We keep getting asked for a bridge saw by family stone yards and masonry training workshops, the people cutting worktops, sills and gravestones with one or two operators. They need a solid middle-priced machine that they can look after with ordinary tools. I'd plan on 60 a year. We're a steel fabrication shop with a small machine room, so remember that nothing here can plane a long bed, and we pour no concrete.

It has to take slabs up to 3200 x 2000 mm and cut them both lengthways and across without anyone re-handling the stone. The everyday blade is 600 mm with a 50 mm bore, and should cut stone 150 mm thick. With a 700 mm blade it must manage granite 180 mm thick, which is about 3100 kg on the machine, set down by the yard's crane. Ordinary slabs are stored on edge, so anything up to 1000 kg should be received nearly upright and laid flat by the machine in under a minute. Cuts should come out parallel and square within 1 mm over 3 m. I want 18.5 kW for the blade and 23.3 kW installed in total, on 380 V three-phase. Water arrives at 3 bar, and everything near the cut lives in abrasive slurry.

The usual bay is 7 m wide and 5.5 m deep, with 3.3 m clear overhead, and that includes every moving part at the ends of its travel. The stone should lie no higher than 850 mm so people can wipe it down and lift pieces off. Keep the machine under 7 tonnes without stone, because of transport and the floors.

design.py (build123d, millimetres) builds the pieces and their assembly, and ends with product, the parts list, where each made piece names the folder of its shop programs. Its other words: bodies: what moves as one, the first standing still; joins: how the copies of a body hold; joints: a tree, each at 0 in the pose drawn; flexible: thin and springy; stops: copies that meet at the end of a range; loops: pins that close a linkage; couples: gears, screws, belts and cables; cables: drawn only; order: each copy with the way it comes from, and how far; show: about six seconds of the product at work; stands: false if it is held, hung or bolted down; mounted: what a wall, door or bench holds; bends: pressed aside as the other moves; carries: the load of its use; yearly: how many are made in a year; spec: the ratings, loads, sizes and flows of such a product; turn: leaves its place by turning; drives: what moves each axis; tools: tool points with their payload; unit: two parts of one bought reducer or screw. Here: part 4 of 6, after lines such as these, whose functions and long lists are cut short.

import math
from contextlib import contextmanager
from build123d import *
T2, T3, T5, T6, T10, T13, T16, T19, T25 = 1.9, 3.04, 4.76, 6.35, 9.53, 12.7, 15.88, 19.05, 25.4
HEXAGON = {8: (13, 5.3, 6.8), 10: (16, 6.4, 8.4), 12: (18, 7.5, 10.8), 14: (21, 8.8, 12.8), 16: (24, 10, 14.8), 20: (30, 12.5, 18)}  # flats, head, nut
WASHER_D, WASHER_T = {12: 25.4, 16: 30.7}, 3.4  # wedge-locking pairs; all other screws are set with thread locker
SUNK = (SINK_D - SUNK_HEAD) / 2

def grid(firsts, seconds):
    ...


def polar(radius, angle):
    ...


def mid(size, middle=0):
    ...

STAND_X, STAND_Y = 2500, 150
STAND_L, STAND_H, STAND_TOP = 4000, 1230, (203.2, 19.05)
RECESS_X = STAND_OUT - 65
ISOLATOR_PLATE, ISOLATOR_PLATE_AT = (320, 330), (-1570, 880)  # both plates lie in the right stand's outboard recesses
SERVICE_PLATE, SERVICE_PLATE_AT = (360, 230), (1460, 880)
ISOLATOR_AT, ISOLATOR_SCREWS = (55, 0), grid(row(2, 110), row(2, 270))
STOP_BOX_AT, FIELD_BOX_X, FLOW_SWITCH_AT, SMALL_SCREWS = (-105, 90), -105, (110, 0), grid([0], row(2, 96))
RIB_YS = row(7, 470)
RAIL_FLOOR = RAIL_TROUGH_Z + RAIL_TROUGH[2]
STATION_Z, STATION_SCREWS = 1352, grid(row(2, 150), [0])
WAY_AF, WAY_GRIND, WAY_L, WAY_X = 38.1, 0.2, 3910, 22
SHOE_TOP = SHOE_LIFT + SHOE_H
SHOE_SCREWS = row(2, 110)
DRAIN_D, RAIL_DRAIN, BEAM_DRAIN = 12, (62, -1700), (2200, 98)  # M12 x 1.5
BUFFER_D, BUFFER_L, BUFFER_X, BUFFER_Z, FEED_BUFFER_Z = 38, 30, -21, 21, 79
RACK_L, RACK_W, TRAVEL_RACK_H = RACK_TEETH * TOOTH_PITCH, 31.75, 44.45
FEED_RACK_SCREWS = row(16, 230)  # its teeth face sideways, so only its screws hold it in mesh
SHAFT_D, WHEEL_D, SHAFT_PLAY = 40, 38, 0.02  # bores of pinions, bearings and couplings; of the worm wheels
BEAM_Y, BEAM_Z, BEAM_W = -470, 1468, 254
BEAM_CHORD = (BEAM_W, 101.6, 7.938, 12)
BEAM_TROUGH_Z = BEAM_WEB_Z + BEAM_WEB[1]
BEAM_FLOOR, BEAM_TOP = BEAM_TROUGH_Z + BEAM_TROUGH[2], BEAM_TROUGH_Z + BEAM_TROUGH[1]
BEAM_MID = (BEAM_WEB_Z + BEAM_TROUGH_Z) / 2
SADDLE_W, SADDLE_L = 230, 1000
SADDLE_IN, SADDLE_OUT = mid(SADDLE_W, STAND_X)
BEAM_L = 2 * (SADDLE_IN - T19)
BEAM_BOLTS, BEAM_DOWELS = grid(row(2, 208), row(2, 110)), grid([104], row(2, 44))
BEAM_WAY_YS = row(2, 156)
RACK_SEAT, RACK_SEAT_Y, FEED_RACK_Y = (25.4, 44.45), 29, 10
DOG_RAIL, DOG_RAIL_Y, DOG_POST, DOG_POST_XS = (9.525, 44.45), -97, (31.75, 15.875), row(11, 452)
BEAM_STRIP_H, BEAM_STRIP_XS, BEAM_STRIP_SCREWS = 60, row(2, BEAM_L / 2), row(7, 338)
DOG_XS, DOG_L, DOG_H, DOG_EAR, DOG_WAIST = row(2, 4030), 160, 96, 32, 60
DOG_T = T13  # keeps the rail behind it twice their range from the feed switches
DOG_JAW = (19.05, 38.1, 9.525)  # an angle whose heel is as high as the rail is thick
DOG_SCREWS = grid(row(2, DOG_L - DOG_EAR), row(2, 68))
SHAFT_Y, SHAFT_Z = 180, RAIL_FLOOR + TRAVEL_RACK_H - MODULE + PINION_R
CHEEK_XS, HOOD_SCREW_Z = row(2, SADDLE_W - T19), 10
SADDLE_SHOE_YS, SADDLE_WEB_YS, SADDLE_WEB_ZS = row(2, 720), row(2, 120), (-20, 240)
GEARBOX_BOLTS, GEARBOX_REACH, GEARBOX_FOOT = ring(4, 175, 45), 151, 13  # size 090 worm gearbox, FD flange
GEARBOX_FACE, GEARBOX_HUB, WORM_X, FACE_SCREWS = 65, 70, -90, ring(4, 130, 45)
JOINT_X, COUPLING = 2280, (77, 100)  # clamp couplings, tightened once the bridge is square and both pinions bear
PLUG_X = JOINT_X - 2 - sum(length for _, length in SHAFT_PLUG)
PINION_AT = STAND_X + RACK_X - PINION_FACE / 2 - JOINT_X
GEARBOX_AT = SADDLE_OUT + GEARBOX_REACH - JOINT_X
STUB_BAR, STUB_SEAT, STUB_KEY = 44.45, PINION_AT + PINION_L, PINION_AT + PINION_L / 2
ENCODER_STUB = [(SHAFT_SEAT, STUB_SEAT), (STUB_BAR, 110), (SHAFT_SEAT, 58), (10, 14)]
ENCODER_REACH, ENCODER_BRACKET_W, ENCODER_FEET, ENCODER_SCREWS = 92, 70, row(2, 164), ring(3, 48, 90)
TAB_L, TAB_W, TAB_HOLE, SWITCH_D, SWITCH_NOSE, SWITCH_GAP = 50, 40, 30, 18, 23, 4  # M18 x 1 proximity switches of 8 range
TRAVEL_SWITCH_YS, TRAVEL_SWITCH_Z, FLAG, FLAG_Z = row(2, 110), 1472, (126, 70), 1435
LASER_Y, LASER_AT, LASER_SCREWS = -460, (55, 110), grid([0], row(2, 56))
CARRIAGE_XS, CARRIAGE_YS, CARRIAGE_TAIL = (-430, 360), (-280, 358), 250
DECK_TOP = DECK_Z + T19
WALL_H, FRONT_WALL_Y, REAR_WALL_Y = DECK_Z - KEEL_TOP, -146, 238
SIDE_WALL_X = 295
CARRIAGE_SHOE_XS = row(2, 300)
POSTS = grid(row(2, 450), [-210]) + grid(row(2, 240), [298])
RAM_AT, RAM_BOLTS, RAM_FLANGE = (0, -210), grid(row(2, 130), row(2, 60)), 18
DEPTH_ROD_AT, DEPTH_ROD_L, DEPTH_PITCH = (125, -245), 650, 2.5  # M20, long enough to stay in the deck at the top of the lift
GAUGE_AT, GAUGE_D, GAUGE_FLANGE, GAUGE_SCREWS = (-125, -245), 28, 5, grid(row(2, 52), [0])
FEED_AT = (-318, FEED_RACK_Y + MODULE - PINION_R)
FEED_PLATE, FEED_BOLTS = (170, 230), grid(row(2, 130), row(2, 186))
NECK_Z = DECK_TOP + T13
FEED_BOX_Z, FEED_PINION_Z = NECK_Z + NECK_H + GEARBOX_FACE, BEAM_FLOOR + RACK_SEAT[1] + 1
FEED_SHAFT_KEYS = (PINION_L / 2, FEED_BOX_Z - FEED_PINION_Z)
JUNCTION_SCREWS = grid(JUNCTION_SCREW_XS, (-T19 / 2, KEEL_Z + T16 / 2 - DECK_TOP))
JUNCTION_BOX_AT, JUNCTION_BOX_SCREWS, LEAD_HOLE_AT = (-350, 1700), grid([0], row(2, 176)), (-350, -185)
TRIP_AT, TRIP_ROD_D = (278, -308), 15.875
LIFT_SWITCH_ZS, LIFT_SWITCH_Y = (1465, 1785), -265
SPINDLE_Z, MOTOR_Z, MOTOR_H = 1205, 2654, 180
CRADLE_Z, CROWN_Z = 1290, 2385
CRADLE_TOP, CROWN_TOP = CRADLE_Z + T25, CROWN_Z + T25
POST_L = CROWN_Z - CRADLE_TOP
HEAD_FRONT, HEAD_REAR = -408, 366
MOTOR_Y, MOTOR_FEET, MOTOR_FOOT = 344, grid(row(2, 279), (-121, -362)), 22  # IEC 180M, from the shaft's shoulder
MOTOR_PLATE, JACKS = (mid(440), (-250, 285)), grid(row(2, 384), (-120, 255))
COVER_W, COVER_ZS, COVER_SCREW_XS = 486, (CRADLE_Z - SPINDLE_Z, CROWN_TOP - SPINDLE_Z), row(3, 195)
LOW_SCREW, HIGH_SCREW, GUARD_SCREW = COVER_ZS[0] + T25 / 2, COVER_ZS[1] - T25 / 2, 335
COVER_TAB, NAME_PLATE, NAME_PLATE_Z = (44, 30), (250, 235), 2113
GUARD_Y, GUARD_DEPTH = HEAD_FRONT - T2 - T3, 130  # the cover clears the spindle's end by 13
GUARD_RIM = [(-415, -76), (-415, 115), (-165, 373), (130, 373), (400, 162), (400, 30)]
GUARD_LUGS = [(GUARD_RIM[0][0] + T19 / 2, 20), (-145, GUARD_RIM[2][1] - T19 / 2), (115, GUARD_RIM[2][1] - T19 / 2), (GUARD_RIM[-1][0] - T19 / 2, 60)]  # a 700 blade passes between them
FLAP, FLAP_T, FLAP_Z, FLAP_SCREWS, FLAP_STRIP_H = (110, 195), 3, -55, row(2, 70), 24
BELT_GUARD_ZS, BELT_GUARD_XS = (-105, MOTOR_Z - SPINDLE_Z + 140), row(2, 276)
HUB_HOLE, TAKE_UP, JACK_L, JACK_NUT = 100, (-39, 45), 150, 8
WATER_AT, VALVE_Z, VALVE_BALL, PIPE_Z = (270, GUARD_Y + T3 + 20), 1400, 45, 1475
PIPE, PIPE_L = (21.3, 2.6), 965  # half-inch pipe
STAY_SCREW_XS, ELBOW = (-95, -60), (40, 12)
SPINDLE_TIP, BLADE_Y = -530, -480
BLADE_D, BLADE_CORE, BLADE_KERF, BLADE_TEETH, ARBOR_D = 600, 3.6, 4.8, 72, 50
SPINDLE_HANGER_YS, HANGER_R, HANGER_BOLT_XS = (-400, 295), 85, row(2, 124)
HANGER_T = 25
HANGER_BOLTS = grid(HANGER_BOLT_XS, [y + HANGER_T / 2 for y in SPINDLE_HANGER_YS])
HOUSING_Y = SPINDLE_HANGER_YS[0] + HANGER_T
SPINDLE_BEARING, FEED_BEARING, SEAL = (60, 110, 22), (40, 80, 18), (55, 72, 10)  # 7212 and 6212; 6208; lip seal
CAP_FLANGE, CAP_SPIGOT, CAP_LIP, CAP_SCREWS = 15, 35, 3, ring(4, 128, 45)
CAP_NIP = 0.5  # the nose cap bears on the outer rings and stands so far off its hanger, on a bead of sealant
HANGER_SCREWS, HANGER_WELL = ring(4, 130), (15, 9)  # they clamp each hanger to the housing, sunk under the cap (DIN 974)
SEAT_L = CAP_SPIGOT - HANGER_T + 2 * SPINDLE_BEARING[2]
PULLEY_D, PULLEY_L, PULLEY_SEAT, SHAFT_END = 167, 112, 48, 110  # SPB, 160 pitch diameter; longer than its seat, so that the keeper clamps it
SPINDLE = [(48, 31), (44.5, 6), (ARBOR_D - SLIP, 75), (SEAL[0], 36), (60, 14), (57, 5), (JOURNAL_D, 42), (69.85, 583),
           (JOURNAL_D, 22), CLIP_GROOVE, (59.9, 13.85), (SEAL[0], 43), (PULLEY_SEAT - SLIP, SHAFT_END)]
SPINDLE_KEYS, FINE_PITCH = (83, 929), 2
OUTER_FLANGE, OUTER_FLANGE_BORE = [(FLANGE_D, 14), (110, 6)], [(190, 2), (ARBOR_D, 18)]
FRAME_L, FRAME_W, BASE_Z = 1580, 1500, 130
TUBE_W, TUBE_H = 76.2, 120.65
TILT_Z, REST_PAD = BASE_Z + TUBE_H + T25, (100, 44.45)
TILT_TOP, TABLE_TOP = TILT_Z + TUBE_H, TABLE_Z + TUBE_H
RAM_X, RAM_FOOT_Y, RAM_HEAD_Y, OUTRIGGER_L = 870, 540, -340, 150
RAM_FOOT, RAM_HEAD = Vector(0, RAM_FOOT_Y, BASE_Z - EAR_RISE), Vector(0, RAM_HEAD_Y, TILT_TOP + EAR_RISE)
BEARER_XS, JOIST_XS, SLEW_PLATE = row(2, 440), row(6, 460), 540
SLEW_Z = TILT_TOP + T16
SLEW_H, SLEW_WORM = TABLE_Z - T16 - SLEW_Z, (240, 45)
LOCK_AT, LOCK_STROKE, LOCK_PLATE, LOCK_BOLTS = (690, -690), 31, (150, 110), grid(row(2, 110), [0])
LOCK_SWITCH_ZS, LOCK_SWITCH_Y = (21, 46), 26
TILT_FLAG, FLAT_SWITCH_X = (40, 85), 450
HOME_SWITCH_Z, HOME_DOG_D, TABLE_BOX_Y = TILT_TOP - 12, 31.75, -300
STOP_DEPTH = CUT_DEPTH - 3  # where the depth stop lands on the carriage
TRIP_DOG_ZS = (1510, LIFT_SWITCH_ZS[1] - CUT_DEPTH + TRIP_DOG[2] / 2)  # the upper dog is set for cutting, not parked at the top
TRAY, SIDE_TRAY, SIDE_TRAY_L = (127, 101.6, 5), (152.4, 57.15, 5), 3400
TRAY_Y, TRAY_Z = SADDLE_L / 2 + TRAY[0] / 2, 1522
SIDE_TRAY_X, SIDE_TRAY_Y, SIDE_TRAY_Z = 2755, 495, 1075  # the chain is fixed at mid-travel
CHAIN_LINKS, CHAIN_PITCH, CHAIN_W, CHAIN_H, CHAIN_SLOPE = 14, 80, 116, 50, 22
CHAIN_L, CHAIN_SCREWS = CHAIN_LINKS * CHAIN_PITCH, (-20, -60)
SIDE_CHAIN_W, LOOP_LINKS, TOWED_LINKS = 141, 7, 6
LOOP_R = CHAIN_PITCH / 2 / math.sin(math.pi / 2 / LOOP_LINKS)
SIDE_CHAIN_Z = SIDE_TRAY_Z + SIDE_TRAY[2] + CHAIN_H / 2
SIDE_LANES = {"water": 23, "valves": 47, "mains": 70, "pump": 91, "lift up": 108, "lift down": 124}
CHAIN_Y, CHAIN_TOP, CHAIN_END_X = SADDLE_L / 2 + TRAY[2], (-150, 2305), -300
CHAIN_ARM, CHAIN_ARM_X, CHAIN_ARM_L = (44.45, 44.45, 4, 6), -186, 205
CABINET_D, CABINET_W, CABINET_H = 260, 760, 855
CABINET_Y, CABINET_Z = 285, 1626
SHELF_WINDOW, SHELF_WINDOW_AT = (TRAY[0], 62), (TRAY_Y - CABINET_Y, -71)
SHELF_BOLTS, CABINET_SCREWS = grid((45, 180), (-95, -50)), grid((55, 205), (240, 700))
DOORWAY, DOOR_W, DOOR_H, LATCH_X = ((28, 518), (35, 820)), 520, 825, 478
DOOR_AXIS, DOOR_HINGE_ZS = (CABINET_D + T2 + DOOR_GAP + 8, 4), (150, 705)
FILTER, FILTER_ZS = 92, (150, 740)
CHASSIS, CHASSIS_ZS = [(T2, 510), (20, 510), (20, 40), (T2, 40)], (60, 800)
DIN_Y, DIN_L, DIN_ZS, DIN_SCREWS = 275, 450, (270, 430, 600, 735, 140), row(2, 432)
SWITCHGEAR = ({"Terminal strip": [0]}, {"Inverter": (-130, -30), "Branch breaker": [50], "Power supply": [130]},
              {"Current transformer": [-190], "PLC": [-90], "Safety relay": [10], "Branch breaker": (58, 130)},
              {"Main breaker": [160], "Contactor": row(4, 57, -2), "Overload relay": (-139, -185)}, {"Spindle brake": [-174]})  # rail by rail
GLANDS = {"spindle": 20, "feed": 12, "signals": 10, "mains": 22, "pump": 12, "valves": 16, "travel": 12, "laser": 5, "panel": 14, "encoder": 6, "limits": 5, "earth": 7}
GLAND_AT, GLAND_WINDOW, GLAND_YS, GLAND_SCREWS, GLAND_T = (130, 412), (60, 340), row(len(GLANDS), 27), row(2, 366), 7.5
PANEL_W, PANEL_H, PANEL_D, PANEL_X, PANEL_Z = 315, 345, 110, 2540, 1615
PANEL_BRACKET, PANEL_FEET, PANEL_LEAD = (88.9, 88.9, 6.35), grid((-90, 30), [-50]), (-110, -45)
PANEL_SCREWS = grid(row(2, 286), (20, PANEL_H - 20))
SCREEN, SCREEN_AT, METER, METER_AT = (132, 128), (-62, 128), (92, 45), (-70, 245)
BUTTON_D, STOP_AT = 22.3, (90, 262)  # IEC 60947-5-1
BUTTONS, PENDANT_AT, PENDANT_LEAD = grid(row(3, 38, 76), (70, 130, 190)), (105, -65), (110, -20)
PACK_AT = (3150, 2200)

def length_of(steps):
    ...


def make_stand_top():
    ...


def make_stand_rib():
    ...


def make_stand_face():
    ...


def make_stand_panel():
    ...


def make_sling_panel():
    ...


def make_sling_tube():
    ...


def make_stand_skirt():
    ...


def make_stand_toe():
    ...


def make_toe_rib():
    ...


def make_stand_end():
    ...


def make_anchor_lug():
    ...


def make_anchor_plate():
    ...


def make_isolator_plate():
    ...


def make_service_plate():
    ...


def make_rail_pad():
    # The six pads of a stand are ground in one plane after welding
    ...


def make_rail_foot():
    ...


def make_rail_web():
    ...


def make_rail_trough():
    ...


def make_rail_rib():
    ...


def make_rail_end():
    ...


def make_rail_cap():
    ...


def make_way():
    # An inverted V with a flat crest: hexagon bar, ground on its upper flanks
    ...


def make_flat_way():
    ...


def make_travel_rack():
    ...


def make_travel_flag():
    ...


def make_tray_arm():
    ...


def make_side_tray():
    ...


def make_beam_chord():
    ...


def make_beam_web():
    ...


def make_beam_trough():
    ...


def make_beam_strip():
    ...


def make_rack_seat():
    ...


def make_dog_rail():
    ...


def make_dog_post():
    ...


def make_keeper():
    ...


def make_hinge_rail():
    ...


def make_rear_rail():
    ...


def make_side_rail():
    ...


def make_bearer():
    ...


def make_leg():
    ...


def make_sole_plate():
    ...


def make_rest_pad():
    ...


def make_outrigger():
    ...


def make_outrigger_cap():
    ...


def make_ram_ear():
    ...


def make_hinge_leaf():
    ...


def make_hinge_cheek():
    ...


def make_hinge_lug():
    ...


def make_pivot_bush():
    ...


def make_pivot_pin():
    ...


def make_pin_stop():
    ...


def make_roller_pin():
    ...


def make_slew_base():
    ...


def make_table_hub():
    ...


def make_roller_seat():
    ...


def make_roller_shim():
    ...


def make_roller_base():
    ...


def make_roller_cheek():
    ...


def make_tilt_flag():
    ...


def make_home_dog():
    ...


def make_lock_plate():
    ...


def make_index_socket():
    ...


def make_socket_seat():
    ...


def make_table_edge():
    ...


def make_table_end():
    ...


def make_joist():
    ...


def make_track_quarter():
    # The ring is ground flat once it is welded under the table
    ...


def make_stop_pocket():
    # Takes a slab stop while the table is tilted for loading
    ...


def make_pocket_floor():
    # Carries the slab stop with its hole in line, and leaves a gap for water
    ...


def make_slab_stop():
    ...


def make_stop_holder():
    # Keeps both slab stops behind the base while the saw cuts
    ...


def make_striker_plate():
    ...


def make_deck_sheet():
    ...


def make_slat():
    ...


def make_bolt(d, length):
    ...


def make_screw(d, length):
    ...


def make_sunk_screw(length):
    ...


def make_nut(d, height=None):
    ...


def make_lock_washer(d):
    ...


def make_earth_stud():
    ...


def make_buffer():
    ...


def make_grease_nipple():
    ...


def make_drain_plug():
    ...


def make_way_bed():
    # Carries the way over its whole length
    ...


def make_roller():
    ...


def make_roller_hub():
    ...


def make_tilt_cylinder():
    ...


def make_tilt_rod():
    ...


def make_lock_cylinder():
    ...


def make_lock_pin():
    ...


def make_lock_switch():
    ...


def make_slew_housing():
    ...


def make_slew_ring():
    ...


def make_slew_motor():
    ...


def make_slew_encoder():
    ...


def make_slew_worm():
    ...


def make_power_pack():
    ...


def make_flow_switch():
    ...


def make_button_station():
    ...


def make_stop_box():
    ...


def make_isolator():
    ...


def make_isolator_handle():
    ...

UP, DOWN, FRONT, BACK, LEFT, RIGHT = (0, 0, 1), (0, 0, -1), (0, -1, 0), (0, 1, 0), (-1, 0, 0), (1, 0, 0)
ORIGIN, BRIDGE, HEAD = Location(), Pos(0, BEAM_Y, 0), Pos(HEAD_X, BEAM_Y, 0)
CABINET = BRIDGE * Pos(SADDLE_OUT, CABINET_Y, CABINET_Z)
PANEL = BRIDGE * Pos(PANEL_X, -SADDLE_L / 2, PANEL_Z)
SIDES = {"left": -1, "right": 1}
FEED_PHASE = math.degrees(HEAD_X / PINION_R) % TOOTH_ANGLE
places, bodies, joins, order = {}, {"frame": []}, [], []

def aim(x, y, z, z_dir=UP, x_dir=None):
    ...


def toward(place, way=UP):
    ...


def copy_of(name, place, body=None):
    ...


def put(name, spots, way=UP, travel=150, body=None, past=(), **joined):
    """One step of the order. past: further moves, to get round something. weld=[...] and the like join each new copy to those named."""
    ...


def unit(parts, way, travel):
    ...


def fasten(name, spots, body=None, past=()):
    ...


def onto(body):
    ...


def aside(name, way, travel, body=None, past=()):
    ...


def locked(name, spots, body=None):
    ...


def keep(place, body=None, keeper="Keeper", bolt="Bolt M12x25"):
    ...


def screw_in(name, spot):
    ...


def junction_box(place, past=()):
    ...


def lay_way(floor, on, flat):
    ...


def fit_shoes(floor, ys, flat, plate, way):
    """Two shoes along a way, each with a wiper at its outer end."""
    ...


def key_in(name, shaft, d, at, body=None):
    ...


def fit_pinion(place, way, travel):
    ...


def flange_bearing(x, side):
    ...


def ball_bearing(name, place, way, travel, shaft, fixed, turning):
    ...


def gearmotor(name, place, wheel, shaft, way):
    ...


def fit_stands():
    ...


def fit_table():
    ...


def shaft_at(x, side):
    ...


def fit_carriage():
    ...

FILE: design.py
def fit_bridge():
    ends, stubs = {}, {}
    with aside("bridge", UP, 400):
        chord = put("Beam chord", BRIDGE * Pos(0, 0, BEAM_Z + BEAM_CHORD[1] / 2))
        web = put("Beam web", BRIDGE * Pos(0, 0, BEAM_MID), weld=chord)
        trough = put("Beam trough", BRIDGE * Pos(0, 0, BEAM_TROUGH_Z), weld=web)
        dog_rail = BRIDGE * Pos(0, DOG_RAIL_Y + DOG_RAIL[0] / 2, BEAM_MID)
        put("Dog post", [dog_rail * Pos(x, 0, 0) for x in DOG_POST_XS], FRONT, weld=web)
        put("Rack seat", BRIDGE * Pos(FEED_AT[0], RACK_SEAT_Y, BEAM_FLOOR), weld=trough)
        stops = [BRIDGE * Location((side * STAND_L / 2, BEAM_WAY_YS[1], BEAM_FLOOR), 90 - 90 * side) for side in (-1, 1)]
        put("Stop block", stops, weld=trough)
        for side in (-1, 1):
            ends[side] = put("Beam end", BRIDGE * Pos(side * (BEAM_L + T19) / 2, 0, BEAM_MID), (side, 0, 0), weld=chord + web + trough)
        put("Dog rail", dog_rail * aim(0, 0, 0, FRONT), FRONT)
        fasten("Sunk screw M8x16", [dog_rail * aim(x, SUNK - DOG_RAIL[0], 0, FRONT) for x in DOG_POST_XS])
        strips = [BRIDGE * aim(x, -BEAM_W / 2, BEAM_TOP - BEAM_STRIP_H / 2, FRONT) for x in BEAM_STRIP_XS]
        put("Beam strip", strips, FRONT)
        fasten("Screw M5x10", [strip * Pos(x, 0, T2) for strip in strips for x in BEAM_STRIP_SCREWS])
        screw_in("Drain plug", BRIDGE * aim(*BEAM_DRAIN, BEAM_TROUGH_Z, DOWN))
        for y in BEAM_WAY_YS:
            lay_way(BRIDGE * Location((0, y, BEAM_FLOOR), -90), trough, y > 0)
        for y in BEAM_WAY_YS:  # gauged parallel from the upper ways
            lay_way(BRIDGE * Location((0, y, BEAM_Z), -90) * Rot(0, 180, 0), chord, True)
        for stop in stops:
            screw_in("Buffer", stop * aim(0, 0, FEED_BUFFER_Z, LEFT))
        put("Feed rack", BRIDGE * Location((FEED_AT[0], FEED_RACK_Y, BEAM_FLOOR + RACK_SEAT[1]), 180))
        fasten("Sunk screw M8x45", [BRIDGE * Pos(FEED_AT[0] + x, RACK_SEAT_Y, BEAM_FLOOR + RACK_SEAT[1] + RACK_W - SUNK) for x in FEED_RACK_SCREWS])
        for x in DOG_XS:
            dog, off = BRIDGE * Pos(x, DOG_RAIL_Y, BEAM_MID), (DOG_RAIL[0] + DOG_T) / 2
            for turn in (0, 180):
                jaw = dog * Rot(0, turn, 0) * Location((0, DOG_RAIL[0] / 2 + DOG_JAW[2], -DOG_H / 2), 180)
                put("Dog clamp", jaw, toward(jaw, DOWN), 20, past=[(0, -100, 0)])
            put("Feed dog", dog * Pos(0, -off, 0), FRONT)
            fasten("Screw M8x30", [dog * aim(a, -off - DOG_T / 2, z, FRONT) for a, z in DOG_SCREWS])
        with onto("carriage"):
            for y in BEAM_WAY_YS:
                fit_shoes(HEAD * Location((0, y, BEAM_FLOOR), -90), CARRIAGE_SHOE_XS, y > 0, "Wiper plate", UP)
            fit_carriage()
        for word, side in SIDES.items():
            at, turn = BRIDGE * Pos(side * STAND_X, 0, SHAFT_Z), Rot(0, 0, 90 - 90 * side)
            pads = [at * Pos(0, y, RAIL_FLOOR + SHOE_TOP + T2 - SHAFT_Z) * turn for y in SADDLE_SHOE_YS]
            with aside(f"{word} saddle", (side, 0, 0), 200):
                inner = put("Inner cheek", at * Pos(side * CHEEK_XS[0], 0, 0))
                ties = put("Shoe pad", pads, (side, 0, 0), weld=inner) + put("Saddle web", [at * Pos(0, y, 0) for y in SADDLE_WEB_YS], (side, 0, 0), weld=inner)
                outer = put("Drive cheek" if side < 0 else "Cabinet cheek", at * Pos(side * CHEEK_XS[1], 0, 0), (side, 0, 0), weld=ties)
                if side < 0:
                    put("Laser bracket", BRIDGE * Pos(-SADDLE_IN, LASER_Y, SHAFT_Z), RIGHT, weld=inner)
                else:
                    put("Switch tab", TRAVEL_SWITCHES, RIGHT, weld=outer)
                    put("Earth stud", EARTHS["bridge"], RIGHT, weld=outer)
                put("Shoe shim", [pad * Pos(WAY_X, 0, 0) for pad in pads], DOWN)
                fit_shoes(at * turn * Pos(WAY_X, 0, RAIL_FLOOR - SHAFT_Z), SADDLE_SHOE_YS, side > 0, "Bumper plate", DOWN)
                fasten("Bolt M12x35", [pad * Pos(WAY_X, y, T19) for pad in pads for y in SHOE_SCREWS])
                insert = flange_bearing(side * SADDLE_IN, -side)
            face = BRIDGE * aim(side * BEAM_L / 2, 0, BEAM_MID, (-side, 0, 0), BACK)
            put("Dowel 10x32", [face * Pos(y, z, -35) for y, z in BEAM_DOWELS], (-side, 0, 0), 40, press=inner + ends[side])
            for pair in (BEAM_BOLTS[:2], BEAM_BOLTS[2:]):
                put("Screw M16x35", [face * Pos(y, z, 0) for y, z in pair], (-side, 0, 0), 80, past=[(0, 0, 12), (0, 2 * pair[0][0], 0)])
            stub = shaft_at(JOINT_X, side)
            with aside(f"{word} stub", (side, 0, 0), 450, "cross shaft"):
                stubs[side] = put("Drive stub" if side < 0 else "Encoder stub", stub, clamp=insert)
                key_in("Key 12x8", stub, SHAFT_D, STUB_KEY)
                fit_pinion(stub * Pos(0, 0, PINION_AT), DOWN, 250)
            if side < 0:
                with onto("cross shaft"):
                    key_in("Key 10x8", stub, WHEEL_D, GEARBOX_AT)
                    far_coupling = fit_cross_shaft(stubs[side])
        joins.append([*far_coupling, *stubs[1], "clamp"])
    wheel = shaft_at(JOINT_X + GEARBOX_AT, -1)
    gearmotor("Travel", TRAVEL_BOX, wheel, "cross shaft", LEFT)
    for x, y in GEARBOX_BOLTS:
        fasten("Bolt M12x30", TRAVEL_BOX * aim(x, y, GEARBOX_REACH - GEARBOX_FOOT, DOWN), past=[(0, 0, -3 * x)])
    keep(wheel * Pos(0, 0, GEARBOX_HUB), "cross shaft")
    joins.append([*flange_bearing(SADDLE_OUT, 1), *stubs[1], "clamp"])
    coupling = put("Encoder coupling", shaft_at(JOINT_X + length_of(ENCODER_STUB[:-1]) + 1.5, 1), RIGHT, body="cross shaft", clamp=stubs[1])
    with aside("encoder", RIGHT, 150):
        foot = ENCODER * Pos(0, 0, -ENCODER_REACH - T3)
        put("Encoder bracket", foot)
        _, shaft = unit([("Encoder", ENCODER), ("Encoder shaft", ENCODER, "cross shaft")], RIGHT, 60)
        fasten("Screw M4x8", [ENCODER * aim(x, y, -T3, DOWN) for x, y in ENCODER_SCREWS])
    joins.append([*coupling, shaft, "clamp"])
    fasten("Screw M8x16", [foot * Pos(0, y, T3) for y in ENCODER_FEET])
    put("Proximity switch", TRAVEL_SWITCHES, travel=40)
    put("Line laser", LASER, FRONT)
    fasten("Screw M6x12", [LASER * aim(x, -5, z, FRONT) for x, z in LASER_SCREWS])


def fit_cross_shaft(drive_stub):
    """It is threaded through the carriage before the right saddle goes on."""
    near = put("Clamp coupling", shaft_at(JOINT_X, -1), RIGHT, 60, past=[(0, 200, 0)], clamp=drive_stub)
    with aside("cross shaft", RIGHT, 4800):
        tube = put("Cross shaft", shaft_at(0, 1))
        plugs = [put("Shaft plug", shaft_at(PLUG_X, side), (side, 0, 0), weld=tube) for side in (-1, 1)]
    joins.append([*near, *plugs[0], "clamp"])
    return put("Clamp coupling", shaft_at(JOINT_X, 1), RIGHT, 200, clamp=plugs[1])


def fit_feed():
    axis = HEAD * Pos(*FEED_AT)
    shaft = axis * Location((0, 0, FEED_PINION_Z), FEED_PHASE)
    with aside("feed unit", UP, 200):
        with onto("feed shaft"):
            core = put("Feed shaft", shaft)
            key_in("Key 12x8", shaft, SHAFT_D, FEED_SHAFT_KEYS[0])
            fit_pinion(shaft, DOWN, 80)
            keep(shaft * aim(0, 0, 0, DOWN))
        put("Feed plate", axis * Pos(0, 0, DECK_TOP), travel=250)
        ball_bearing("Feed bearing", axis * Pos(0, 0, NECK_Z), UP, 250, core, "carriage", "feed shaft")
        put("Feed neck", axis * Pos(0, 0, NECK_Z), travel=250)
        key_in("Key 10x8", shaft, WHEEL_D, FEED_SHAFT_KEYS[1], "feed shaft")
        wheel = shaft * Pos(0, 0, FEED_SHAFT_KEYS[1])
        gearmotor("Feed", FEED_BOX, wheel, "feed shaft", UP)
        fasten("Screw M10x90", [axis * aim(x, y, DECK_TOP, DOWN) for x, y in FACE_SCREWS])
        keep(wheel * Pos(0, 0, GEARBOX_HUB), "feed shaft")
    locked("Bolt M12x30", [axis * Pos(x, y, NECK_Z) for x, y in FEED_BOLTS])
    unit([("Lift cylinder", LIFT_RAM), ("Lift rod", LIFT_RAM, "head")], UP, 450)
    fasten("Bolt M12x35", [LIFT_RAM * Pos(x, y, RAM_FLANGE) for x, y in RAM_BOLTS])
    unit([("Lift gauge", LIFT_GAUGE), ("Gauge rod", LIFT_GAUGE, "head")], UP, 450)
    fasten("Screw M6x16", [LIFT_GAUGE * Pos(x, y, GAUGE_FLANGE) for x, y in GAUGE_SCREWS])
    put("Proximity switch", FEED_SWITCHES, FRONT, 60)
    put("Proximity switch", LIFT_SWITCHES, BACK, 30, past=[(200, 0, 0)])
    junction_box(JUNCTION_BOX)
    cover = HEAD * Pos(CARRIAGE_XS[0], CARRIAGE_YS[0], DECK_TOP)
    put("Junction cover", cover, FRONT)
    fasten("Screw M8x16", [cover * aim(x, -T2, z, FRONT) for x, z in JUNCTION_SCREWS])

def fit_spindle():
    def on_axis(y, way=BACK):
        return HEAD * aim(0, y, SPINDLE_Z, way)

    shaft, width = on_axis(SPINDLE_TIP), SPINDLE_BEARING[2]
    shoulder, rear = HOUSING_Y + SEAT_L, SPINDLE_TIP + length_of(SPINDLE[:8])
    with aside("spindle unit", FRONT, 1000):
        put("Spindle housing", on_axis(HOUSING_Y))
        for y, turn in ((SPINDLE_HANGER_YS[0], 0), (SPINDLE_HANGER_YS[1] + HANGER_T, 180)):
            hanger = HEAD * Location((0, y, SPINDLE_Z), turn)
            put("Spindle hanger", hanger, toward(hanger, FRONT))
            fasten("Screw M8x30", [hanger * aim(x, HANGER_WELL[1], z, FRONT) for x, z in HANGER_SCREWS])
        with aside("spindle shaft", FRONT, 1000, "spindle"):  # the nut is tightened and locked on the bench
            core = put("Spindle", shaft)
            for k in (1, 2):
                ball_bearing("Nose bearing", on_axis(shoulder - k * width), FRONT, 250, core, "head", "spindle")
            put("Lock nut", on_axis(shoulder - 2 * width, FRONT), FRONT, 200)
        ball_bearing("Tail bearing", on_axis(rear), BACK, 250, core, "head", "spindle")
        put("Circlip", on_axis(rear + width), BACK, 200, "spindle")
        for word, way, face in (("nose", FRONT, SPINDLE_HANGER_YS[0] - CAP_NIP), ("tail", BACK, SPINDLE_HANGER_YS[1] + HANGER_T)):
            cap = on_axis(face, way) * aim(0, 0, CAP_FLANGE, DOWN)
            with aside(f"{word} cap", way, 200):
                lid = put("Bearing cap", cap)
                for lip in (DOWN, UP):  # back to back, with grease between: the outer lip faces the slurry
                    put("Lip seal", cap * aim(0, 0, CAP_LIP + SEAL[2], lip), toward(cap), 60, press=lid)
            fasten("Screw M8x55", [cap * aim(x, y, 0, DOWN) for x, y in CAP_SCREWS])
        key_in("Key 14x9", shaft, PULLEY_SEAT, SPINDLE_KEYS[1], "spindle")
        put("Cradle plate", HEAD * Pos(0, 0, CRADLE_Z))
        locked("Bolt M12x45", [HEAD * Pos(x, y, CRADLE_TOP) for x, y in HANGER_BOLTS])
    return on_axis


def fit_head():
    with aside("crown", UP, 1200):
        crown = put("Crown plate", HEAD * Pos(0, 0, CROWN_Z))
        arm = put("Chain arm", HEAD * Pos(CHAIN_ARM_X, CHAIN_Y - T6, CROWN_Z - CHAIN_ARM[1] / 2), DOWN, weld=crown)
        put("Chain lug", HEAD * Pos(CHAIN_TOP[0], CHAIN_Y, CHAIN_TOP[1]), BACK, weld=arm)
        put("Post", [HEAD * Pos(x, y, CRADLE_TOP) for x, y in POSTS], DOWN)
        fasten("Bolt M20x50", [HEAD * Pos(x, y, CROWN_TOP) for x, y in POSTS])
        put("Stud M20x650", HEAD * Pos(*DEPTH_ROD_AT, CROWN_TOP), DOWN)
        put("Nut M20", HEAD * aim(*DEPTH_ROD_AT, CROWN_Z, DOWN), DOWN, DEPTH_ROD_L)
        for z, body in ((HEXAGON[20][2], "depth lock"), (0, "depth stop")):
            put("Nut M20", DEPTH_STOP * Pos(0, 0, z), DOWN, DEPTH_ROD_L, body)
    fasten("Bolt M20x50", HEAD * Pos(*RAM_AT, CROWN_TOP))
    fasten("Screw M5x35", HEAD * Pos(*GAUGE_AT, CROWN_TOP))
    on_axis = fit_spindle()
    fasten("Bolt M20x50", [HEAD * aim(x, y, CRADLE_Z, DOWN) for x, y in POSTS])
    with aside("trip rod", RIGHT, 100):
        put("Trip rod", HEAD * Pos(*TRIP_AT, CRADLE_TOP))
        for z in TRIP_DOG_ZS:
            dog = HEAD * Pos(*TRIP_AT, z)
            put("Trip dog", dog, travel=POST_L)
            fasten("Set screw M8x12", dog * aim(-TRIP_ROD_D / 2 - 12, 0, 0, LEFT))
    fasten("Screw M8x35", HEAD * Pos(*TRIP_AT, CROWN_TOP))
    fasten("Screw M8x35", HEAD * aim(*TRIP_AT, CRADLE_Z, DOWN))

    bed = MOTOR_Z - MOTOR_H
    put("Stud M16x150", [HEAD * Pos(x, y, CROWN_Z + 1 + JACK_L) for x, y in JACKS])
    put("Thin nut M16", [HEAD * aim(x, y, bed - T16, DOWN) for x, y in JACKS])
    put("Motor plate", HEAD * Pos(0, 0, bed - T16))
    put("Nut M16", [HEAD * Pos(x, y, bed) for x, y in JACKS])
    rotor = MAIN_MOTOR * aim(0, 0, 0, BACK, LEFT)
    put("Stud M12x55", [MAIN_MOTOR * Pos(x, y, 40 - MOTOR_H) for x, y in MOTOR_FEET])
    unit([("Main motor", MAIN_MOTOR), ("Main rotor", rotor, "main rotor")], UP, 200)
    for feet in (MOTOR_FEET[:2], MOTOR_FEET[2:]):
        for name, z in (("Lock washer M12", 0), ("Nut M12", WASHER_T)):
            put(name, [MAIN_MOTOR * Pos(x, y, MOTOR_FOOT - MOTOR_H + z) for x, y in feet], travel=19, past=[(2 * feet[0][0], 0, 0)])
    put("Belt guard back", HEAD * Pos(0, HEAD_REAR, SPINDLE_Z), BACK, 100, past=[(500, 0, 0)])
    put("Pulley", on_axis(MOTOR_Y), BACK, body="spindle")
    keep(on_axis(MOTOR_Y + PULLEY_L), "spindle")
    with onto("main rotor"):
        key_in("Key 14x9", rotor, PULLEY_SEAT, SHAFT_END / 2)
        put("Pulley", rotor, BACK)
        keep(rotor * Pos(0, 0, PULLEY_L), keeper="Motor keeper", bolt="Bolt M16x35")
    order.append({"put": [copy_of("Belt", rotor)], "in_place": "wound"})  # an endless belt: it goes over one rim after the other with the motor let down 35, and the jack nuts tension it
    rear = HEAD * Pos(0, HEAD_REAR + T2, SPINDLE_Z)
    with aside("belt guard", BACK, 115, past=[(500, 0, 0)]):
        shell = put("Belt guard", rear)
        put("Belt guard end", rear * Pos(0, 0, BELT_GUARD_ZS[0] - T2), DOWN, weld=shell)
        put("Belt guard end", rear * Pos(0, 0, BELT_GUARD_ZS[1]), weld=shell)
    fasten("Screw M8x16", [rear * aim(x, T2, z, BACK) for x, z in grid(BELT_GUARD_XS, (LOW_SCREW, HIGH_SCREW))])

    guard = HEAD * Pos(0, GUARD_Y, SPINDLE_Z)
    cover = put("Head cover", HEAD * Pos(0, HEAD_FRONT, SPINDLE_Z), FRONT)
    put("Name plate", HEAD * Pos(0, HEAD_FRONT - T2, NAME_PLATE_Z), FRONT, glue=cover)
    put("Cover tab", [guard * Pos(x, 0, HIGH_SCREW) for x in COVER_SCREW_XS], FRONT)
    with aside("blade guard", FRONT, 200):
        back = put("Guard back", guard)
        put("Guard strip", guard, FRONT, weld=back)
        rim = put("Guard rim", guard * Pos(0, -GUARD_DEPTH / 2, 0), FRONT, weld=back)
        put("Guard lug", [guard * Pos(x, -GUARD_DEPTH, z) for x, z in GUARD_LUGS], FRONT, weld=rim)
        flap = guard * Pos(GUARD_RIM[0][0] - T3, -GUARD_DEPTH / 2, FLAP_Z)
        put("Weld nut M6", [flap * aim(T3, y, 0, RIGHT) for y in FLAP_SCREWS], RIGHT, weld=rim)
        put("Splash flap", flap, LEFT)
        put("Flap strip", flap * Pos(-FLAP_T, 0, 0), LEFT)
        fasten("Screw M6x16", [flap * aim(-FLAP_T - T3, y, 0, LEFT) for y in FLAP_SCREWS])
    fasten("Screw M8x16", [guard * aim(x, 0, z, FRONT) for x, z in grid(COVER_SCREW_XS, (LOW_SCREW, HIGH_SCREW)) + [(0, GUARD_SCREW)]])
    put("Nut M8", guard * aim(0, T3 + T2, GUARD_SCREW, BACK), BACK, 85, past=[(-600, 0, 0)])
    valve = HEAD * Pos(*WATER_AT, VALVE_Z)
    body, _ = unit([("Water valve", valve), ("Valve lever", valve * Pos(0, 0, VALVE_BALL), "valve lever")], RIGHT, 150)
    put("Twin nozzle", HEAD * Pos(WATER_AT[0], GUARD_Y, VALVE_Z), FRONT)
    stay = HEAD * Pos(*WATER_AT, CROWN_TOP)
    pipe = put("Water pipe", HEAD * Pos(*WATER_AT, PIPE_Z), travel=60, crimp=[body])
    put("Pipe stay", stay, travel=60)
    fasten("Screw M8x16", [stay * Pos(x, 0, T3) for x in STAY_SCREW_XS])
    put("Hose elbow", HOSE_ELBOW, travel=60, crimp=pipe)
    with onto("spindle"):
        key_in("Key 14x9", on_axis(SPINDLE_TIP), ARBOR_D, SPINDLE_KEYS[0])
        put("Inner flange", on_axis(BLADE_Y + BLADE_CORE), FRONT)
        put("Blade", on_axis(BLADE_Y), FRONT)
        put("Outer flange", on_axis(BLADE_Y, FRONT), FRONT)
        put("Blade nut", on_axis(BLADE_Y - length_of(OUTER_FLANGE), FRONT), FRONT)
    put("Guard cover", guard * Pos(0, -GUARD_DEPTH, 0), FRONT)
    fasten("Screw M8x16", [guard * aim(x, -GUARD_DEPTH - T3, z, FRONT) for x, z in GUARD_LUGS])


def fit_electrics():
    put("Saddle hood", [BRIDGE * Pos(x, 0, SHAFT_Z) for x in mid(2 * STAND_X)], travel=350)
    put("Chain tray", BRIDGE * Pos(0, TRAY_Y, TRAY_Z), BACK)
    with aside("panel bracket", FRONT, 150):
        bracket = put("Panel bracket", BRIDGE * Pos(STAND_X, -SADDLE_L / 2, PANEL_Z - T5) * Rot(180, 0, 0))
        put("Weld nut M8", [PANEL * aim(x, y, -T5 - PANEL_BRACKET[2], DOWN) for x, y in PANEL_FEET], DOWN, weld=bracket)
    for side, over in ((-1, 0), (1, PANEL_BRACKET[2])):
        at = BRIDGE * Pos(side * STAND_X, 0, SHAFT_Z + HOOD_SCREW_Z)
        fasten("Screw M8x20", [at * aim(x, SADDLE_L / 2 + TRAY[2], 0, BACK) for x in CHEEK_XS])
        fasten("Screw M8x20" if over else "Screw M8x16", [at * aim(x, -SADDLE_L / 2 - over, 0, FRONT) for x in CHEEK_XS])
    with aside("shelf", RIGHT, 150):
        shelf = put("Cabinet shelf", CABINET)
        put("Tow plate", TOWED_CHAIN, DOWN, weld=shelf)
        put("Edge trim", CABINET * aim(0, *SHELF_WINDOW_AT, RIGHT), RIGHT, 20, past=[(0, 0, -150)], glue=shelf)
    fasten("Bolt M12x25", [CABINET * aim(T10, y, z, RIGHT) for y, z in SHELF_BOLTS])
    inside = CABINET * Pos(0, 0, T3)
    with aside("cabinet", UP, 400):
        shell = put("Cabinet shell", inside)
        with aside("chassis", RIGHT, 300):
            chassis = put("Chassis", inside)
            put("Weld nut M5", [rail * aim(x, 0, -T3, DOWN) for rail in DIN_RAILS for x in DIN_SCREWS], LEFT, weld=chassis)
        joins.append([*chassis, *shell, "weld"])
        put("Earth stud", EARTHS["cabinet"], RIGHT, weld=shell)
        floor = put("Cabinet floor", CABINET, DOWN, weld=shell)
        put("Weld nut M5", [GLAND_PLATE * aim(0, y, -T3, DOWN) for y in GLAND_SCREWS], DOWN, weld=floor)
        frame = put("Door frame", inside * Pos(CABINET_D, 0, 0), RIGHT, weld=shell)
        put("Cabinet roof", inside * Pos(0, 0, CABINET_H), weld=shell + frame)
        wings = []
        for z in DOOR_HINGE_ZS:
            post, wing = unit([("Door hinge post", inside * Pos(*DOOR_AXIS, z)), ("Door hinge wing", inside * Pos(*DOOR_AXIS, z), "door")], RIGHT, 60)
            joins.append([post, *frame, "weld"])
            wings.append(wing)
        with onto("door"):
            door = put("Door", DOOR, RIGHT, weld=wings)
            put("Earth stud", EARTHS["door"], BACK, weld=door)
            put("Door seal", DOOR, BACK, glue=door)
        barrel, _ = unit([("Door latch", LATCH, "door"), ("Latch knob", LATCH, "latch")], FRONT, 60)
        joins.append([barrel, *door, "clamp"])
        put("Latch tongue", LATCH, BACK, body="latch")
        for name, place in zip(("Cabinet fan", "Outlet filter"), FILTERS):
            put(name, place, BACK, snap=shell)
        put("Gland plate", GLAND_PLATE, travel=60, past=[(0, -150, 0), (300, 0, 0)])
        fasten("Screw M5x16", [GLAND_PLATE * Pos(0, y, GLAND_T) for y in GLAND_SCREWS])
        for rail, units in zip(DIN_RAILS, SWITCHGEAR):
            hat = put("DIN rail", rail, RIGHT, 300)
            fasten("Screw M5x10", [rail * Pos(x, 0, 1) for x in DIN_SCREWS])
            for name, xs in units.items():
                put(name, [rail * Pos(x, 0, 0) for x in xs], RIGHT, 300, snap=hat)
    fasten("Screw M8x16", [inside * Pos(x, y, 0) for x, y in CABINET_SCREWS])
    with aside("panel case", FRONT, 200):
        case = put("Panel case", PANEL)
        put("Weld nut M4", [PANEL * aim(x, T2 - PANEL_D, z, BACK) for x, z in PANEL_SCREWS], travel=PANEL_H, weld=case)
        put("Earth stud", EARTHS["panel"], FRONT, weld=case)
        floor = put("Panel floor", PANEL, DOWN, weld=case)
        roof = put("Panel roof", PANEL * Pos(0, 0, PANEL_H), weld=case)
        put("Cable gland", PANEL * Pos(*PANEL_LEAD, PANEL_H + T2), clamp=roof)
        put("Cord gland", PANEL * aim(*PENDANT_LEAD, -T5, DOWN), DOWN, clamp=floor)
    fasten("Screw M8x20", [PANEL * Pos(x, y, 0) for x, y in PANEL_FEET])
    with aside("panel front", FRONT, 100):
        face = put("Panel face", PANEL * Pos(0, -PANEL_D, 0))
        for name, spots, how in (("Touch screen", [SCREEN_AT], "snap"), ("Ammeter", [METER_AT], "snap"), ("Push button", BUTTONS, "clamp"), ("Emergency stop", [STOP_AT], "clamp")):
            put(name, [PANEL_FACE * Pos(*spot) for spot in spots], FRONT, **{how: face})
    fasten("Screw M4x8", [PANEL_FACE * Pos(*spot) for spot in PANEL_SCREWS])
    put("Pendant", PENDANT, FRONT, magnet=["Panel bracket-1"])
    for name, chain, body, wall, way in (("Side chain", CHAINS["frame"], "frame", SIDE_TRAY[2], UP), ("Side chain end", TOWED_CHAIN, "bridge", T6, FRONT),
                                         ("Cable chain", CHAINS["bridge"], "bridge", TRAY[2], UP), ("Cable chain", CHAINS["head"], "head", T6, UP)):
        put(name, chain, way, 110, body)
        fasten("Screw M8x14", [chain * aim(x, -wall, 0, FRONT) for x in CHAIN_SCREWS], body, [toward(chain, (-400, 0, 0))])


# Where the units that take a lead or a hose lie
ISOLATOR_BACK, SERVICE_BACK = (aim(STAND_X + RECESS_X + T10, *at, RIGHT) for at in (ISOLATOR_PLATE_AT, SERVICE_PLATE_AT))
ISOLATOR, STOP_BOX = ISOLATOR_BACK * Pos(*ISOLATOR_AT), ISOLATOR_BACK * Pos(*STOP_BOX_AT)
FIELD_BOX, FLOW_SWITCH = SERVICE_BACK * Location((FIELD_BOX_X, 0, 0), (-90, 0, 0)), SERVICE_BACK * Pos(*FLOW_SWITCH_AT)
TABLE_BOX = Location((BEARER_XS[1] + TUBE_W / 2, TABLE_BOX_Y, TILT_Z + TUBE_H / 2), 90) * Rot(0, 90, 0)
FLAT_SWITCH = aim(FLAT_SWITCH_X, FRAME_W / 2 + TAB_HOLE, TILT_Z - T10 - SWITCH_GAP - SWITCH_NOSE, DOWN, BACK)
HOME_SWITCH = aim(FRAME_L / 2 - TUBE_W - TAB_HOLE, 0, HOME_SWITCH_Z, DOWN, LEFT)
STATION = aim(STAND_X, STAND_Y - STAND_L / 2 - T13, STATION_Z, FRONT)
SLEW_MOTOR, LOCK = Pos(SLEW_WORM[0], 0, SLEW_Z + SLEW_WORM[1]), Pos(*LOCK_AT, TILT_TOP + T19)
LOCK_SWITCHES = [LOCK * aim(0, LOCK_SWITCH_Y, z, BACK) for z in LOCK_SWITCH_ZS]
RAMS = {word: aim(side * RAM_X, RAM_FOOT.Y, RAM_FOOT.Z, tuple(RAM_HEAD - RAM_FOOT)) for word, side in SIDES.items()}
TRAVEL_BOX = BRIDGE * aim(-SADDLE_OUT - GEARBOX_REACH, SHAFT_Y, SHAFT_Z, RIGHT, DOWN)
ENCODER = BRIDGE * aim(SADDLE_OUT + ENCODER_REACH + T3, SHAFT_Y, SHAFT_Z, RIGHT, DOWN)
LASER = BRIDGE * Pos(LASER_AT[0] - SADDLE_IN, LASER_Y, SHAFT_Z + LASER_AT[1])
TRAVEL_SWITCHES = [BRIDGE * Pos(SADDLE_OUT + TAB_HOLE, y, TRAVEL_SWITCH_Z) for y in TRAVEL_SWITCH_YS]
FEED_SWITCHES = [HEAD * aim(x + side * TAB_HOLE, FRONT_WALL_Y + T5, BEAM_MID, FRONT, (side, 0, 0)) for x, side in zip(CARRIAGE_XS, (-1, 1))]
LIFT_SWITCHES = [HEAD * aim(SIDE_WALL_X + T10 + TAB_HOLE, LIFT_SWITCH_Y, z, BACK) for z in LIFT_SWITCH_ZS]
FEED_BOX, LIFT_RAM = HEAD * Pos(*FEED_AT, FEED_BOX_Z), HEAD * Pos(*RAM_AT, DECK_TOP)
LIFT_GAUGE, DEPTH_STOP = HEAD * Pos(*GAUGE_AT, DECK_TOP), HEAD * Pos(*DEPTH_ROD_AT, DECK_TOP - STOP_DEPTH)
JUNCTION_BOX = HEAD * Pos(JUNCTION_BOX_AT[0], FRONT_WALL_Y, JUNCTION_BOX_AT[1])
MAIN_MOTOR, HOSE_ELBOW = HEAD * Pos(0, MOTOR_Y, MOTOR_Z), HEAD * Location((*WATER_AT, PIPE_Z + PIPE_L), 55)
GLAND_PLATE = CABINET * Pos(*GLAND_AT, T3)
DOOR = CABINET * Pos(*DOOR_AXIS, T3 + CABINET_H / 2) * Pos(12, 8, 0)
LATCH = DOOR * aim(LATCH_X, -T3, 0, FRONT)
EARTHS = {"cabinet": CABINET * aim(180, T2, 240, BACK), "door": DOOR * aim(70, 0, -310, BACK), "panel": PANEL * aim(-40, -T2, 230, FRONT),
          "bridge": BRIDGE * aim(SADDLE_OUT, 200, SHAFT_Z + 170, RIGHT), "rail": aim(STAND_X + 66, STAND_Y + RIB_YS[0] - T10 / 2, 1390, FRONT),
          "right stand": aim(STAND_X + RECESS_X, -1330, 880, RIGHT), "left stand": aim(-STAND_X - RECESS_X, 1900, 500, LEFT),
          "base": aim(350, FRAME_W / 2, BASE_Z + TUBE_H / 2, BACK), "tilt frame": aim(BEARER_XS[1] + TUBE_W / 2, -560, TILT_Z + TUBE_H / 2, RIGHT)}
FILTERS = [CABINET * aim(CABINET_D / 2, CABINET_W, T3 + z, BACK) for z in FILTER_ZS]
DIN_RAILS = [CABINET * aim(CHASSIS[1][0] + T3, DIN_Y, T3 + z, RIGHT) for z in DIN_ZS]
PANEL_FACE = PANEL * aim(0, -PANEL_D - T2, 0, FRONT)
PENDANT = PANEL * Pos(*PENDANT_AT, -T5 - PANEL_BRACKET[2])
CHAINS = {"frame": Location((SIDE_TRAY_X + SIDE_TRAY[0] / 2 - SIDE_TRAY[2], SIDE_TRAY_Y, SIDE_CHAIN_Z), 90),
          "bridge": BRIDGE * Pos(CHAIN_END_X, CHAIN_Y, TRAY_Z + TRAY[2] + CHAIN_H / 2),
          "head": HEAD * Pos(CHAIN_TOP[0], CHAIN_Y, CHAIN_TOP[1]) * Rot(0, -CHAIN_SLOPE, 0)}
TOWED_CHAIN = CHAINS["frame"] * Pos(TOWED_LINKS * CHAIN_PITCH - CHAIN_L, 0, 2 * LOOP_R)

fit_stands()
fit_table()
with onto("bridge"):
    fit_bridge()
    with onto("carriage"):
        fit_feed()
    with onto("head"):
        fit_head()
    fit_electrics()


def copies(name, piece):
    return [place * piece for place in places[name]]


def every(*names):
    return [f"{name}-{k + 1}" for name in names for k in range(len(places[name]))]


def point(place, x=0, y=0, z=0):
    return [round(v, 3) for v in (place * Pos(x, y, z)).position]


def made(material, finish, *names, **more):
    return {name: {"folder": name.lower().replace(" ", "_"), "material": material, "finish": finish, **more} for name in names}


def bought(name, finish, kilograms, threads=(), material="steel C45"):
    return {"bought": name, "finish": finish, "material": material, "grams": round(1000 * kilograms), **({"threads": list(threads)} if threads else {})}


def thread(d, pitch, start, end, male=False):
    return {"male": male, "d": d, "pitch": pitch, "from": start, "to": end}


def joint(name, kind, on, moves, place, axis, **more):
    return {"name": name, "type": kind, "on": on, "moves": moves, "at": point(place), "axis": toward(place, axis), **more}


# Leads and hoses: each is a list of (body, point, direction)
STARTER_TOPS = sorted(((x, top) for xs, top in zip(SWITCHGEAR[3].values(), (45, 60, 40)) for x in xs), reverse=True)


def via(body, place, *spots):
    return [[body, point(place, *spot[:3]), [round(v, 4) for v in Vector(toward(place, spot[3])).normalized()]] for spot in spots]


def backwards(route):
    return [[body, at, [-v for v in way]] for body, at, way in route[::-1]]


def lead(d, *routes, finish="black rubber"):
    return {"d": d, "finish": finish, "through": [spot for route in routes for spot in route]}


def from_cabinet(name):
    """From its terminal down through its gland."""
    k = list(GLANDS).index(name)
    return (via("bridge", DIN_RAILS[0], (GLAND_AT[1] + GLAND_YS[k] - DIN_Y - 110, -30, 22, FRONT))
            + via("bridge", GLAND_PLATE, (0, GLAND_YS[k], 22, DOWN), (0, GLAND_YS[k], -3, DOWN)))


def under_cabinet(name, x, z, way):
    """From its gland round into a level run under the shelf."""
    y = GLAND_AT[1] + GLAND_YS[list(GLANDS).index(name)]
    return from_cabinet(name) + via("bridge", CABINET, (x, y + 70 * way[1], z, way))


def side_chain(name):
    """Up to the rear end of the side tray, through its chain, round the loop and out under the shelf."""
    lane, rear = SIDE_LANES[name], SIDE_TRAY_L / 2
    loop = [(-CHAIN_L - a, lane, LOOP_R + b, (b, 0, a)) for a, b in (polar(LOOP_R - 2, angle) for angle in (-45, 0, 45))]
    return (via("frame", CHAINS["frame"], (rear + 180, lane, -500, UP), (rear + 180, lane, -180, UP), (rear, lane, 0, LEFT), (20, lane, 0, LEFT), (-CHAIN_L, lane, 0, LEFT))
            + via("bridge", CHAINS["frame"], *loop, (-CHAIN_L, lane, 2 * LOOP_R, RIGHT)) + via("bridge", TOWED_CHAIN, (10, lane, 0, RIGHT)))


def to_cabinet(name):
    x = TOWED_CHAIN.position.X - SADDLE_OUT - SIDE_LANES[name]
    return side_chain(name) + backwards(under_cabinet(name, x, -130, FRONT))


def from_field_box(k):
    """Down from the terminal box on the right stand, and out of its recess."""
    return via("frame", FIELD_BOX, (18 * k - 36, -40, -75, DOWN), (18 * k - 36, -110, -330, DOWN))


def beam_chain(lane):
    """From the shelf's window along the tray, through both runs of the chain, to the head."""
    return (via("bridge", CHAINS["bridge"], (SADDLE_OUT + 30 - CHAIN_END_X, lane, 0, LEFT), (20, lane, 0, LEFT), (-CHAIN_L - 20, lane, 0, LEFT))
            + via("head", CHAINS["head"], (-CHAIN_L - 20, lane, 0, RIGHT), (20, lane, 0, RIGHT)))


def head_loop(lane, y):
    """Round the belt guard, and down to the carriage in a loop on the right."""
    return (via("head", HEAD, (120, CHAIN_Y + lane, 2430, RIGHT), (240, 380, 2430 + lane / 4, FRONT), (330, y, 2400, (1, -0.3, -0.6)), (565, y, 2120, DOWN))
            + via("carriage", HEAD, (340, y, 1925, LEFT)))


def from_pack(y, z=470):
    return via("frame", Pos(*PACK_AT), (-150, y, z, LEFT))


def round_stand(k):
    """Over the floor, round the rear of the right stand."""
    return via("frame", ORIGIN, (2400, 2330 + 26 * k, 6, LEFT), (1400 - 15 * k, 1800 + 15 * k, 6, (-1, -1, 0)))


def beside_stand(k):
    return via("frame", ORIGIN, (2860 + 15 * k, 1900, 6, BACK), (2770 + 15 * k, 2290 + 26 * k, 6, (-1, 1, 0))) + round_stand(k)


def to_table(k):
    return from_pack(130 + 26 * k, 440) + round_stand(k)


def under_table(x):
    """On under the base, lying slack on the floor so that the table can draw it up."""
    return via("frame", ORIGIN, (x, 760, 6, FRONT), (x - 600, 200, 6, FRONT), (x, -330, 6, FRONT))


def behind_base(word, k):
    """From a ram's valve over its outrigger to the floor."""
    side = SIDES[word]
    return (via(f"{word} barrel", RAMS[word], (0, 85, 90 + 40 * k, BACK))
            + via("frame", ORIGIN, (side * RAM_X, 740, 300 + 30 * k, (0, 1, -0.3)), (side * 560, 950 + 30 * k, 6, (-side, 0, 0))))


def panel_core():
    """From the end of the panel lead's sheath."""
    return via("bridge", PANEL, (*PANEL_LEAD, PANEL_H - 10, DOWN), (PANEL_LEAD[0] + 25, -22, PANEL_H - 50, (1, 0, -1)))


def along_tray(name, y, z):
    """Past the chain, to the left saddle."""
    return (under_cabinet(name, 60 + y / 2, z - CABINET_Z - 35, FRONT)
            + via("bridge", BRIDGE, (SADDLE_OUT - 10, CHAIN_Y + y, z - 35, LEFT), (2200, CHAIN_Y + y, z, LEFT), (-2200, CHAIN_Y + y, z, LEFT)))


if __name__ == "__main__":
    assembly = Compound(children=[
        *copies("Stand top", make_stand_top()),  # Stand top
        *copies("Stand rib", make_stand_rib()),  # Stand rib
        *copies("Stand panel", make_stand_panel()),  # Stand panel
        *copies("Sling panel", make_sling_panel()),  # Sling panel
        *copies("Sling tube", make_sling_tube()),  # Sling tube
        *copies("Stand face", make_stand_face()),  # Stand face
        *copies("Toe rib", make_toe_rib()),  # Toe rib
        *copies("Stand skirt", make_stand_skirt()),  # Stand skirt
        *copies("Stand toe", make_stand_toe()),  # Stand toe
        *copies("Stand end", make_stand_end()),  # Stand end
        *copies("Anchor lug", make_anchor_lug()),  # Anchor lug
        *copies("Anchor plate", make_anchor_plate()),  # Anchor plate
        *copies("Isolator plate", make_isolator_plate()),  # Isolator plate
        *copies("Service plate", make_service_plate()),  # Service plate
        *copies("Rail pad", make_rail_pad()),  # Rail pad
        *copies("Rail foot", make_rail_foot()),  # Rail foot
        *copies("Rail web", make_rail_web()),  # Rail web
        *copies("Rail rib", make_rail_rib()),  # Rail rib
        *copies("Rail trough", make_rail_trough()),  # Rail trough
        *copies("Rail end", make_rail_end()),  # Rail end
        *copies("Way", make_way()),  # Way
        *copies("Flat way", make_flat_way()),  # Flat way
        *copies("Way bed", make_way_bed()),  # Way bed
        *copies("Drain plug", make_drain_plug()),  # Drain plug
        *copies("Sunk screw M8x50", make_sunk_screw(50)),  # Sunk screw M8x50
        *copies("Sunk screw M8x20", make_sunk_screw(20)),  # Sunk screw M8x20
        *copies("Sunk screw M8x16", make_sunk_screw(16)),  # Sunk screw M8x16
        *copies("Sunk screw M8x45", make_sunk_screw(45)),  # Sunk screw M8x45
        *copies("Travel rack", make_travel_rack()),  # Travel rack
        *copies("Screw M8x20", make_screw(8, 20)),  # Screw M8x20
        *copies("Buffer", make_buffer()),  # Buffer
        *copies("Rail cap", make_rail_cap()),  # Rail cap
        *copies("Screw M8x16", make_screw(8, 16)),  # Screw M8x16
        *copies("Bolt M16x80", make_bolt(16, 80)),  # Bolt M16x80
        *copies("Travel flag", make_travel_flag()),  # Travel flag
        *copies("Earth stud", make_earth_stud()),  # Earth stud
        *copies("Tray arm", make_tray_arm()),  # Tray arm
        *copies("Side tray", make_side_tray()),  # Side tray
        *copies("Button station", make_button_station()),  # Button station
        *copies("Isolator", make_isolator()),  # Isolator
        *copies("Isolator handle", make_isolator_handle()),  # Isolator handle
        *copies("Stop box", make_stop_box()),  # Stop box
        *copies("Flow switch", make_flow_switch()),  # Flow switch
        *copies("Screw M6x12", make_screw(6, 12)),  # Screw M6x12
        *copies("Power pack", make_power_pack()),  # Power pack
        *copies("Hinge rail", make_hinge_rail()),  # Hinge rail
        *copies("Side rail", make_side_rail()),  # Side rail
        *copies("Rear rail", make_rear_rail()),  # Rear rail
        *copies("Rest pad", make_rest_pad()),  # Rest pad
        *copies("Leg", make_leg()),  # Leg
        *copies("Sole plate", make_sole_plate()),  # Sole plate
        *copies("Outrigger", make_outrigger()),  # Outrigger
        *copies("Outrigger cap", make_outrigger_cap()),  # Outrigger cap
        *copies("Ram ear", make_ram_ear()),  # Ram ear
        *copies("Stop holder", make_stop_holder()),  # Stop holder
        *copies("Slab stop", make_slab_stop()),  # Slab stop
        *copies("Bolt M12x25", make_bolt(12, 25)),  # Bolt M12x25
        *copies("Nut M16", make_nut(16)),  # Nut M16
        *copies("Bolt M16x45", make_bolt(16, 45)),  # Bolt M16x45
        *copies("Hinge leaf", make_hinge_leaf()),  # Hinge leaf
        *copies("Hinge cheek", make_hinge_cheek()),  # Hinge cheek
        *copies("Screw M16x35", make_screw(16, 35)),  # Screw M16x35
        *copies("Bearer", make_bearer()),  # Bearer
        *copies("Slew base", make_slew_base()),  # Slew base
        *copies("Lock plate", make_lock_plate()),  # Lock plate
        *copies("Roller seat", make_roller_seat()),  # Roller seat
        *copies("Roller shim", make_roller_shim()),  # Roller shim
        *copies("Roller base", make_roller_base()),  # Roller base
        *copies("Roller cheek", make_roller_cheek()),  # Roller cheek
        *copies("Roller", make_roller()),  # Roller
        *copies("Roller hub", make_roller_hub()),  # Roller hub
        *copies("Roller pin", make_roller_pin()),  # Roller pin
        *copies("Pivot bush", make_pivot_bush()),  # Pivot bush
        *copies("Pivot pin", make_pivot_pin()),  # Pivot pin
        *copies("Pin stop", make_pin_stop()),  # Pin stop
        *copies("Grease nipple", make_grease_nipple()),  # Grease nipple
        *copies("Keeper", make_keeper()),  # Keeper
        *copies("Lock washer M12", make_lock_washer(12)),  # Lock washer M12
        *copies("Hinge lug", make_hinge_lug()),  # Hinge lug
        *copies("Slew housing", make_slew_housing()),  # Slew housing
        *copies("Slew ring", make_slew_ring()),  # Slew ring
        *copies("Slew motor", make_slew_motor()),  # Slew motor
        *copies("Slew encoder", make_slew_encoder()),  # Slew encoder
        *copies("Slew worm", make_slew_worm()),  # Slew worm
        *copies("Bolt M16x35", make_bolt(16, 35)),  # Bolt M16x35
        *copies("Lock cylinder", make_lock_cylinder()),  # Lock cylinder
        *copies("Lock pin", make_lock_pin()),  # Lock pin
        *copies("Lock switch", make_lock_switch()),  # Lock switch
        *copies("Tilt flag", make_tilt_flag()),  # Tilt flag
        *copies("Home dog", make_home_dog()),  # Home dog
        *copies("Bolt M12x30", make_bolt(12, 30)),  # Bolt M12x30
        *copies("Tilt cylinder", make_tilt_cylinder()),  # Tilt cylinder
        *copies("Tilt rod", make_tilt_rod()),  # Tilt rod
        *copies("Table edge", make_table_edge()),  # Table edge
        *copies("Table end", make_table_end()),  # Table end
        *copies("Joist", make_joist()),  # Joist
        *copies("Table hub", make_table_hub()),  # Table hub
        *copies("Track quarter", make_track_quarter()),  # Track quarter
        *copies("Socket seat", make_socket_seat()),  # Socket seat
        *copies("Stop pocket", make_stop_pocket()),  # Stop pocket
        *copies("Pocket floor", make_pocket_floor()),  # Pocket floor
        *copies("Striker plate", make_striker_plate()),  # Striker plate
        *copies("Index socket", make_index_socket()),  # Index socket
        *copies("Bolt M12x35", make_bolt(12, 35)),  # Bolt M12x35
        *copies("Deck sheet", make_deck_sheet()),  # Deck sheet
        *copies("Slat", make_slat()),  # Slat
        *copies("Sunk screw M8x70", make_sunk_screw(70)),  # Sunk screw M8x70
        *copies("Beam chord", make_beam_chord()),  # Beam chord
        *copies("Beam web", make_beam_web()),  # Beam web
        *copies("Beam trough", make_beam_trough()),  # Beam trough

        *copies("Dog post", make_dog_post()),  # Dog post
        *copies("Dog rail", make_dog_rail()),  # Dog rail
        *copies("Beam strip", make_beam_strip()),  # Beam strip
        *copies("Rack seat", make_rack_seat()),  # Rack seat
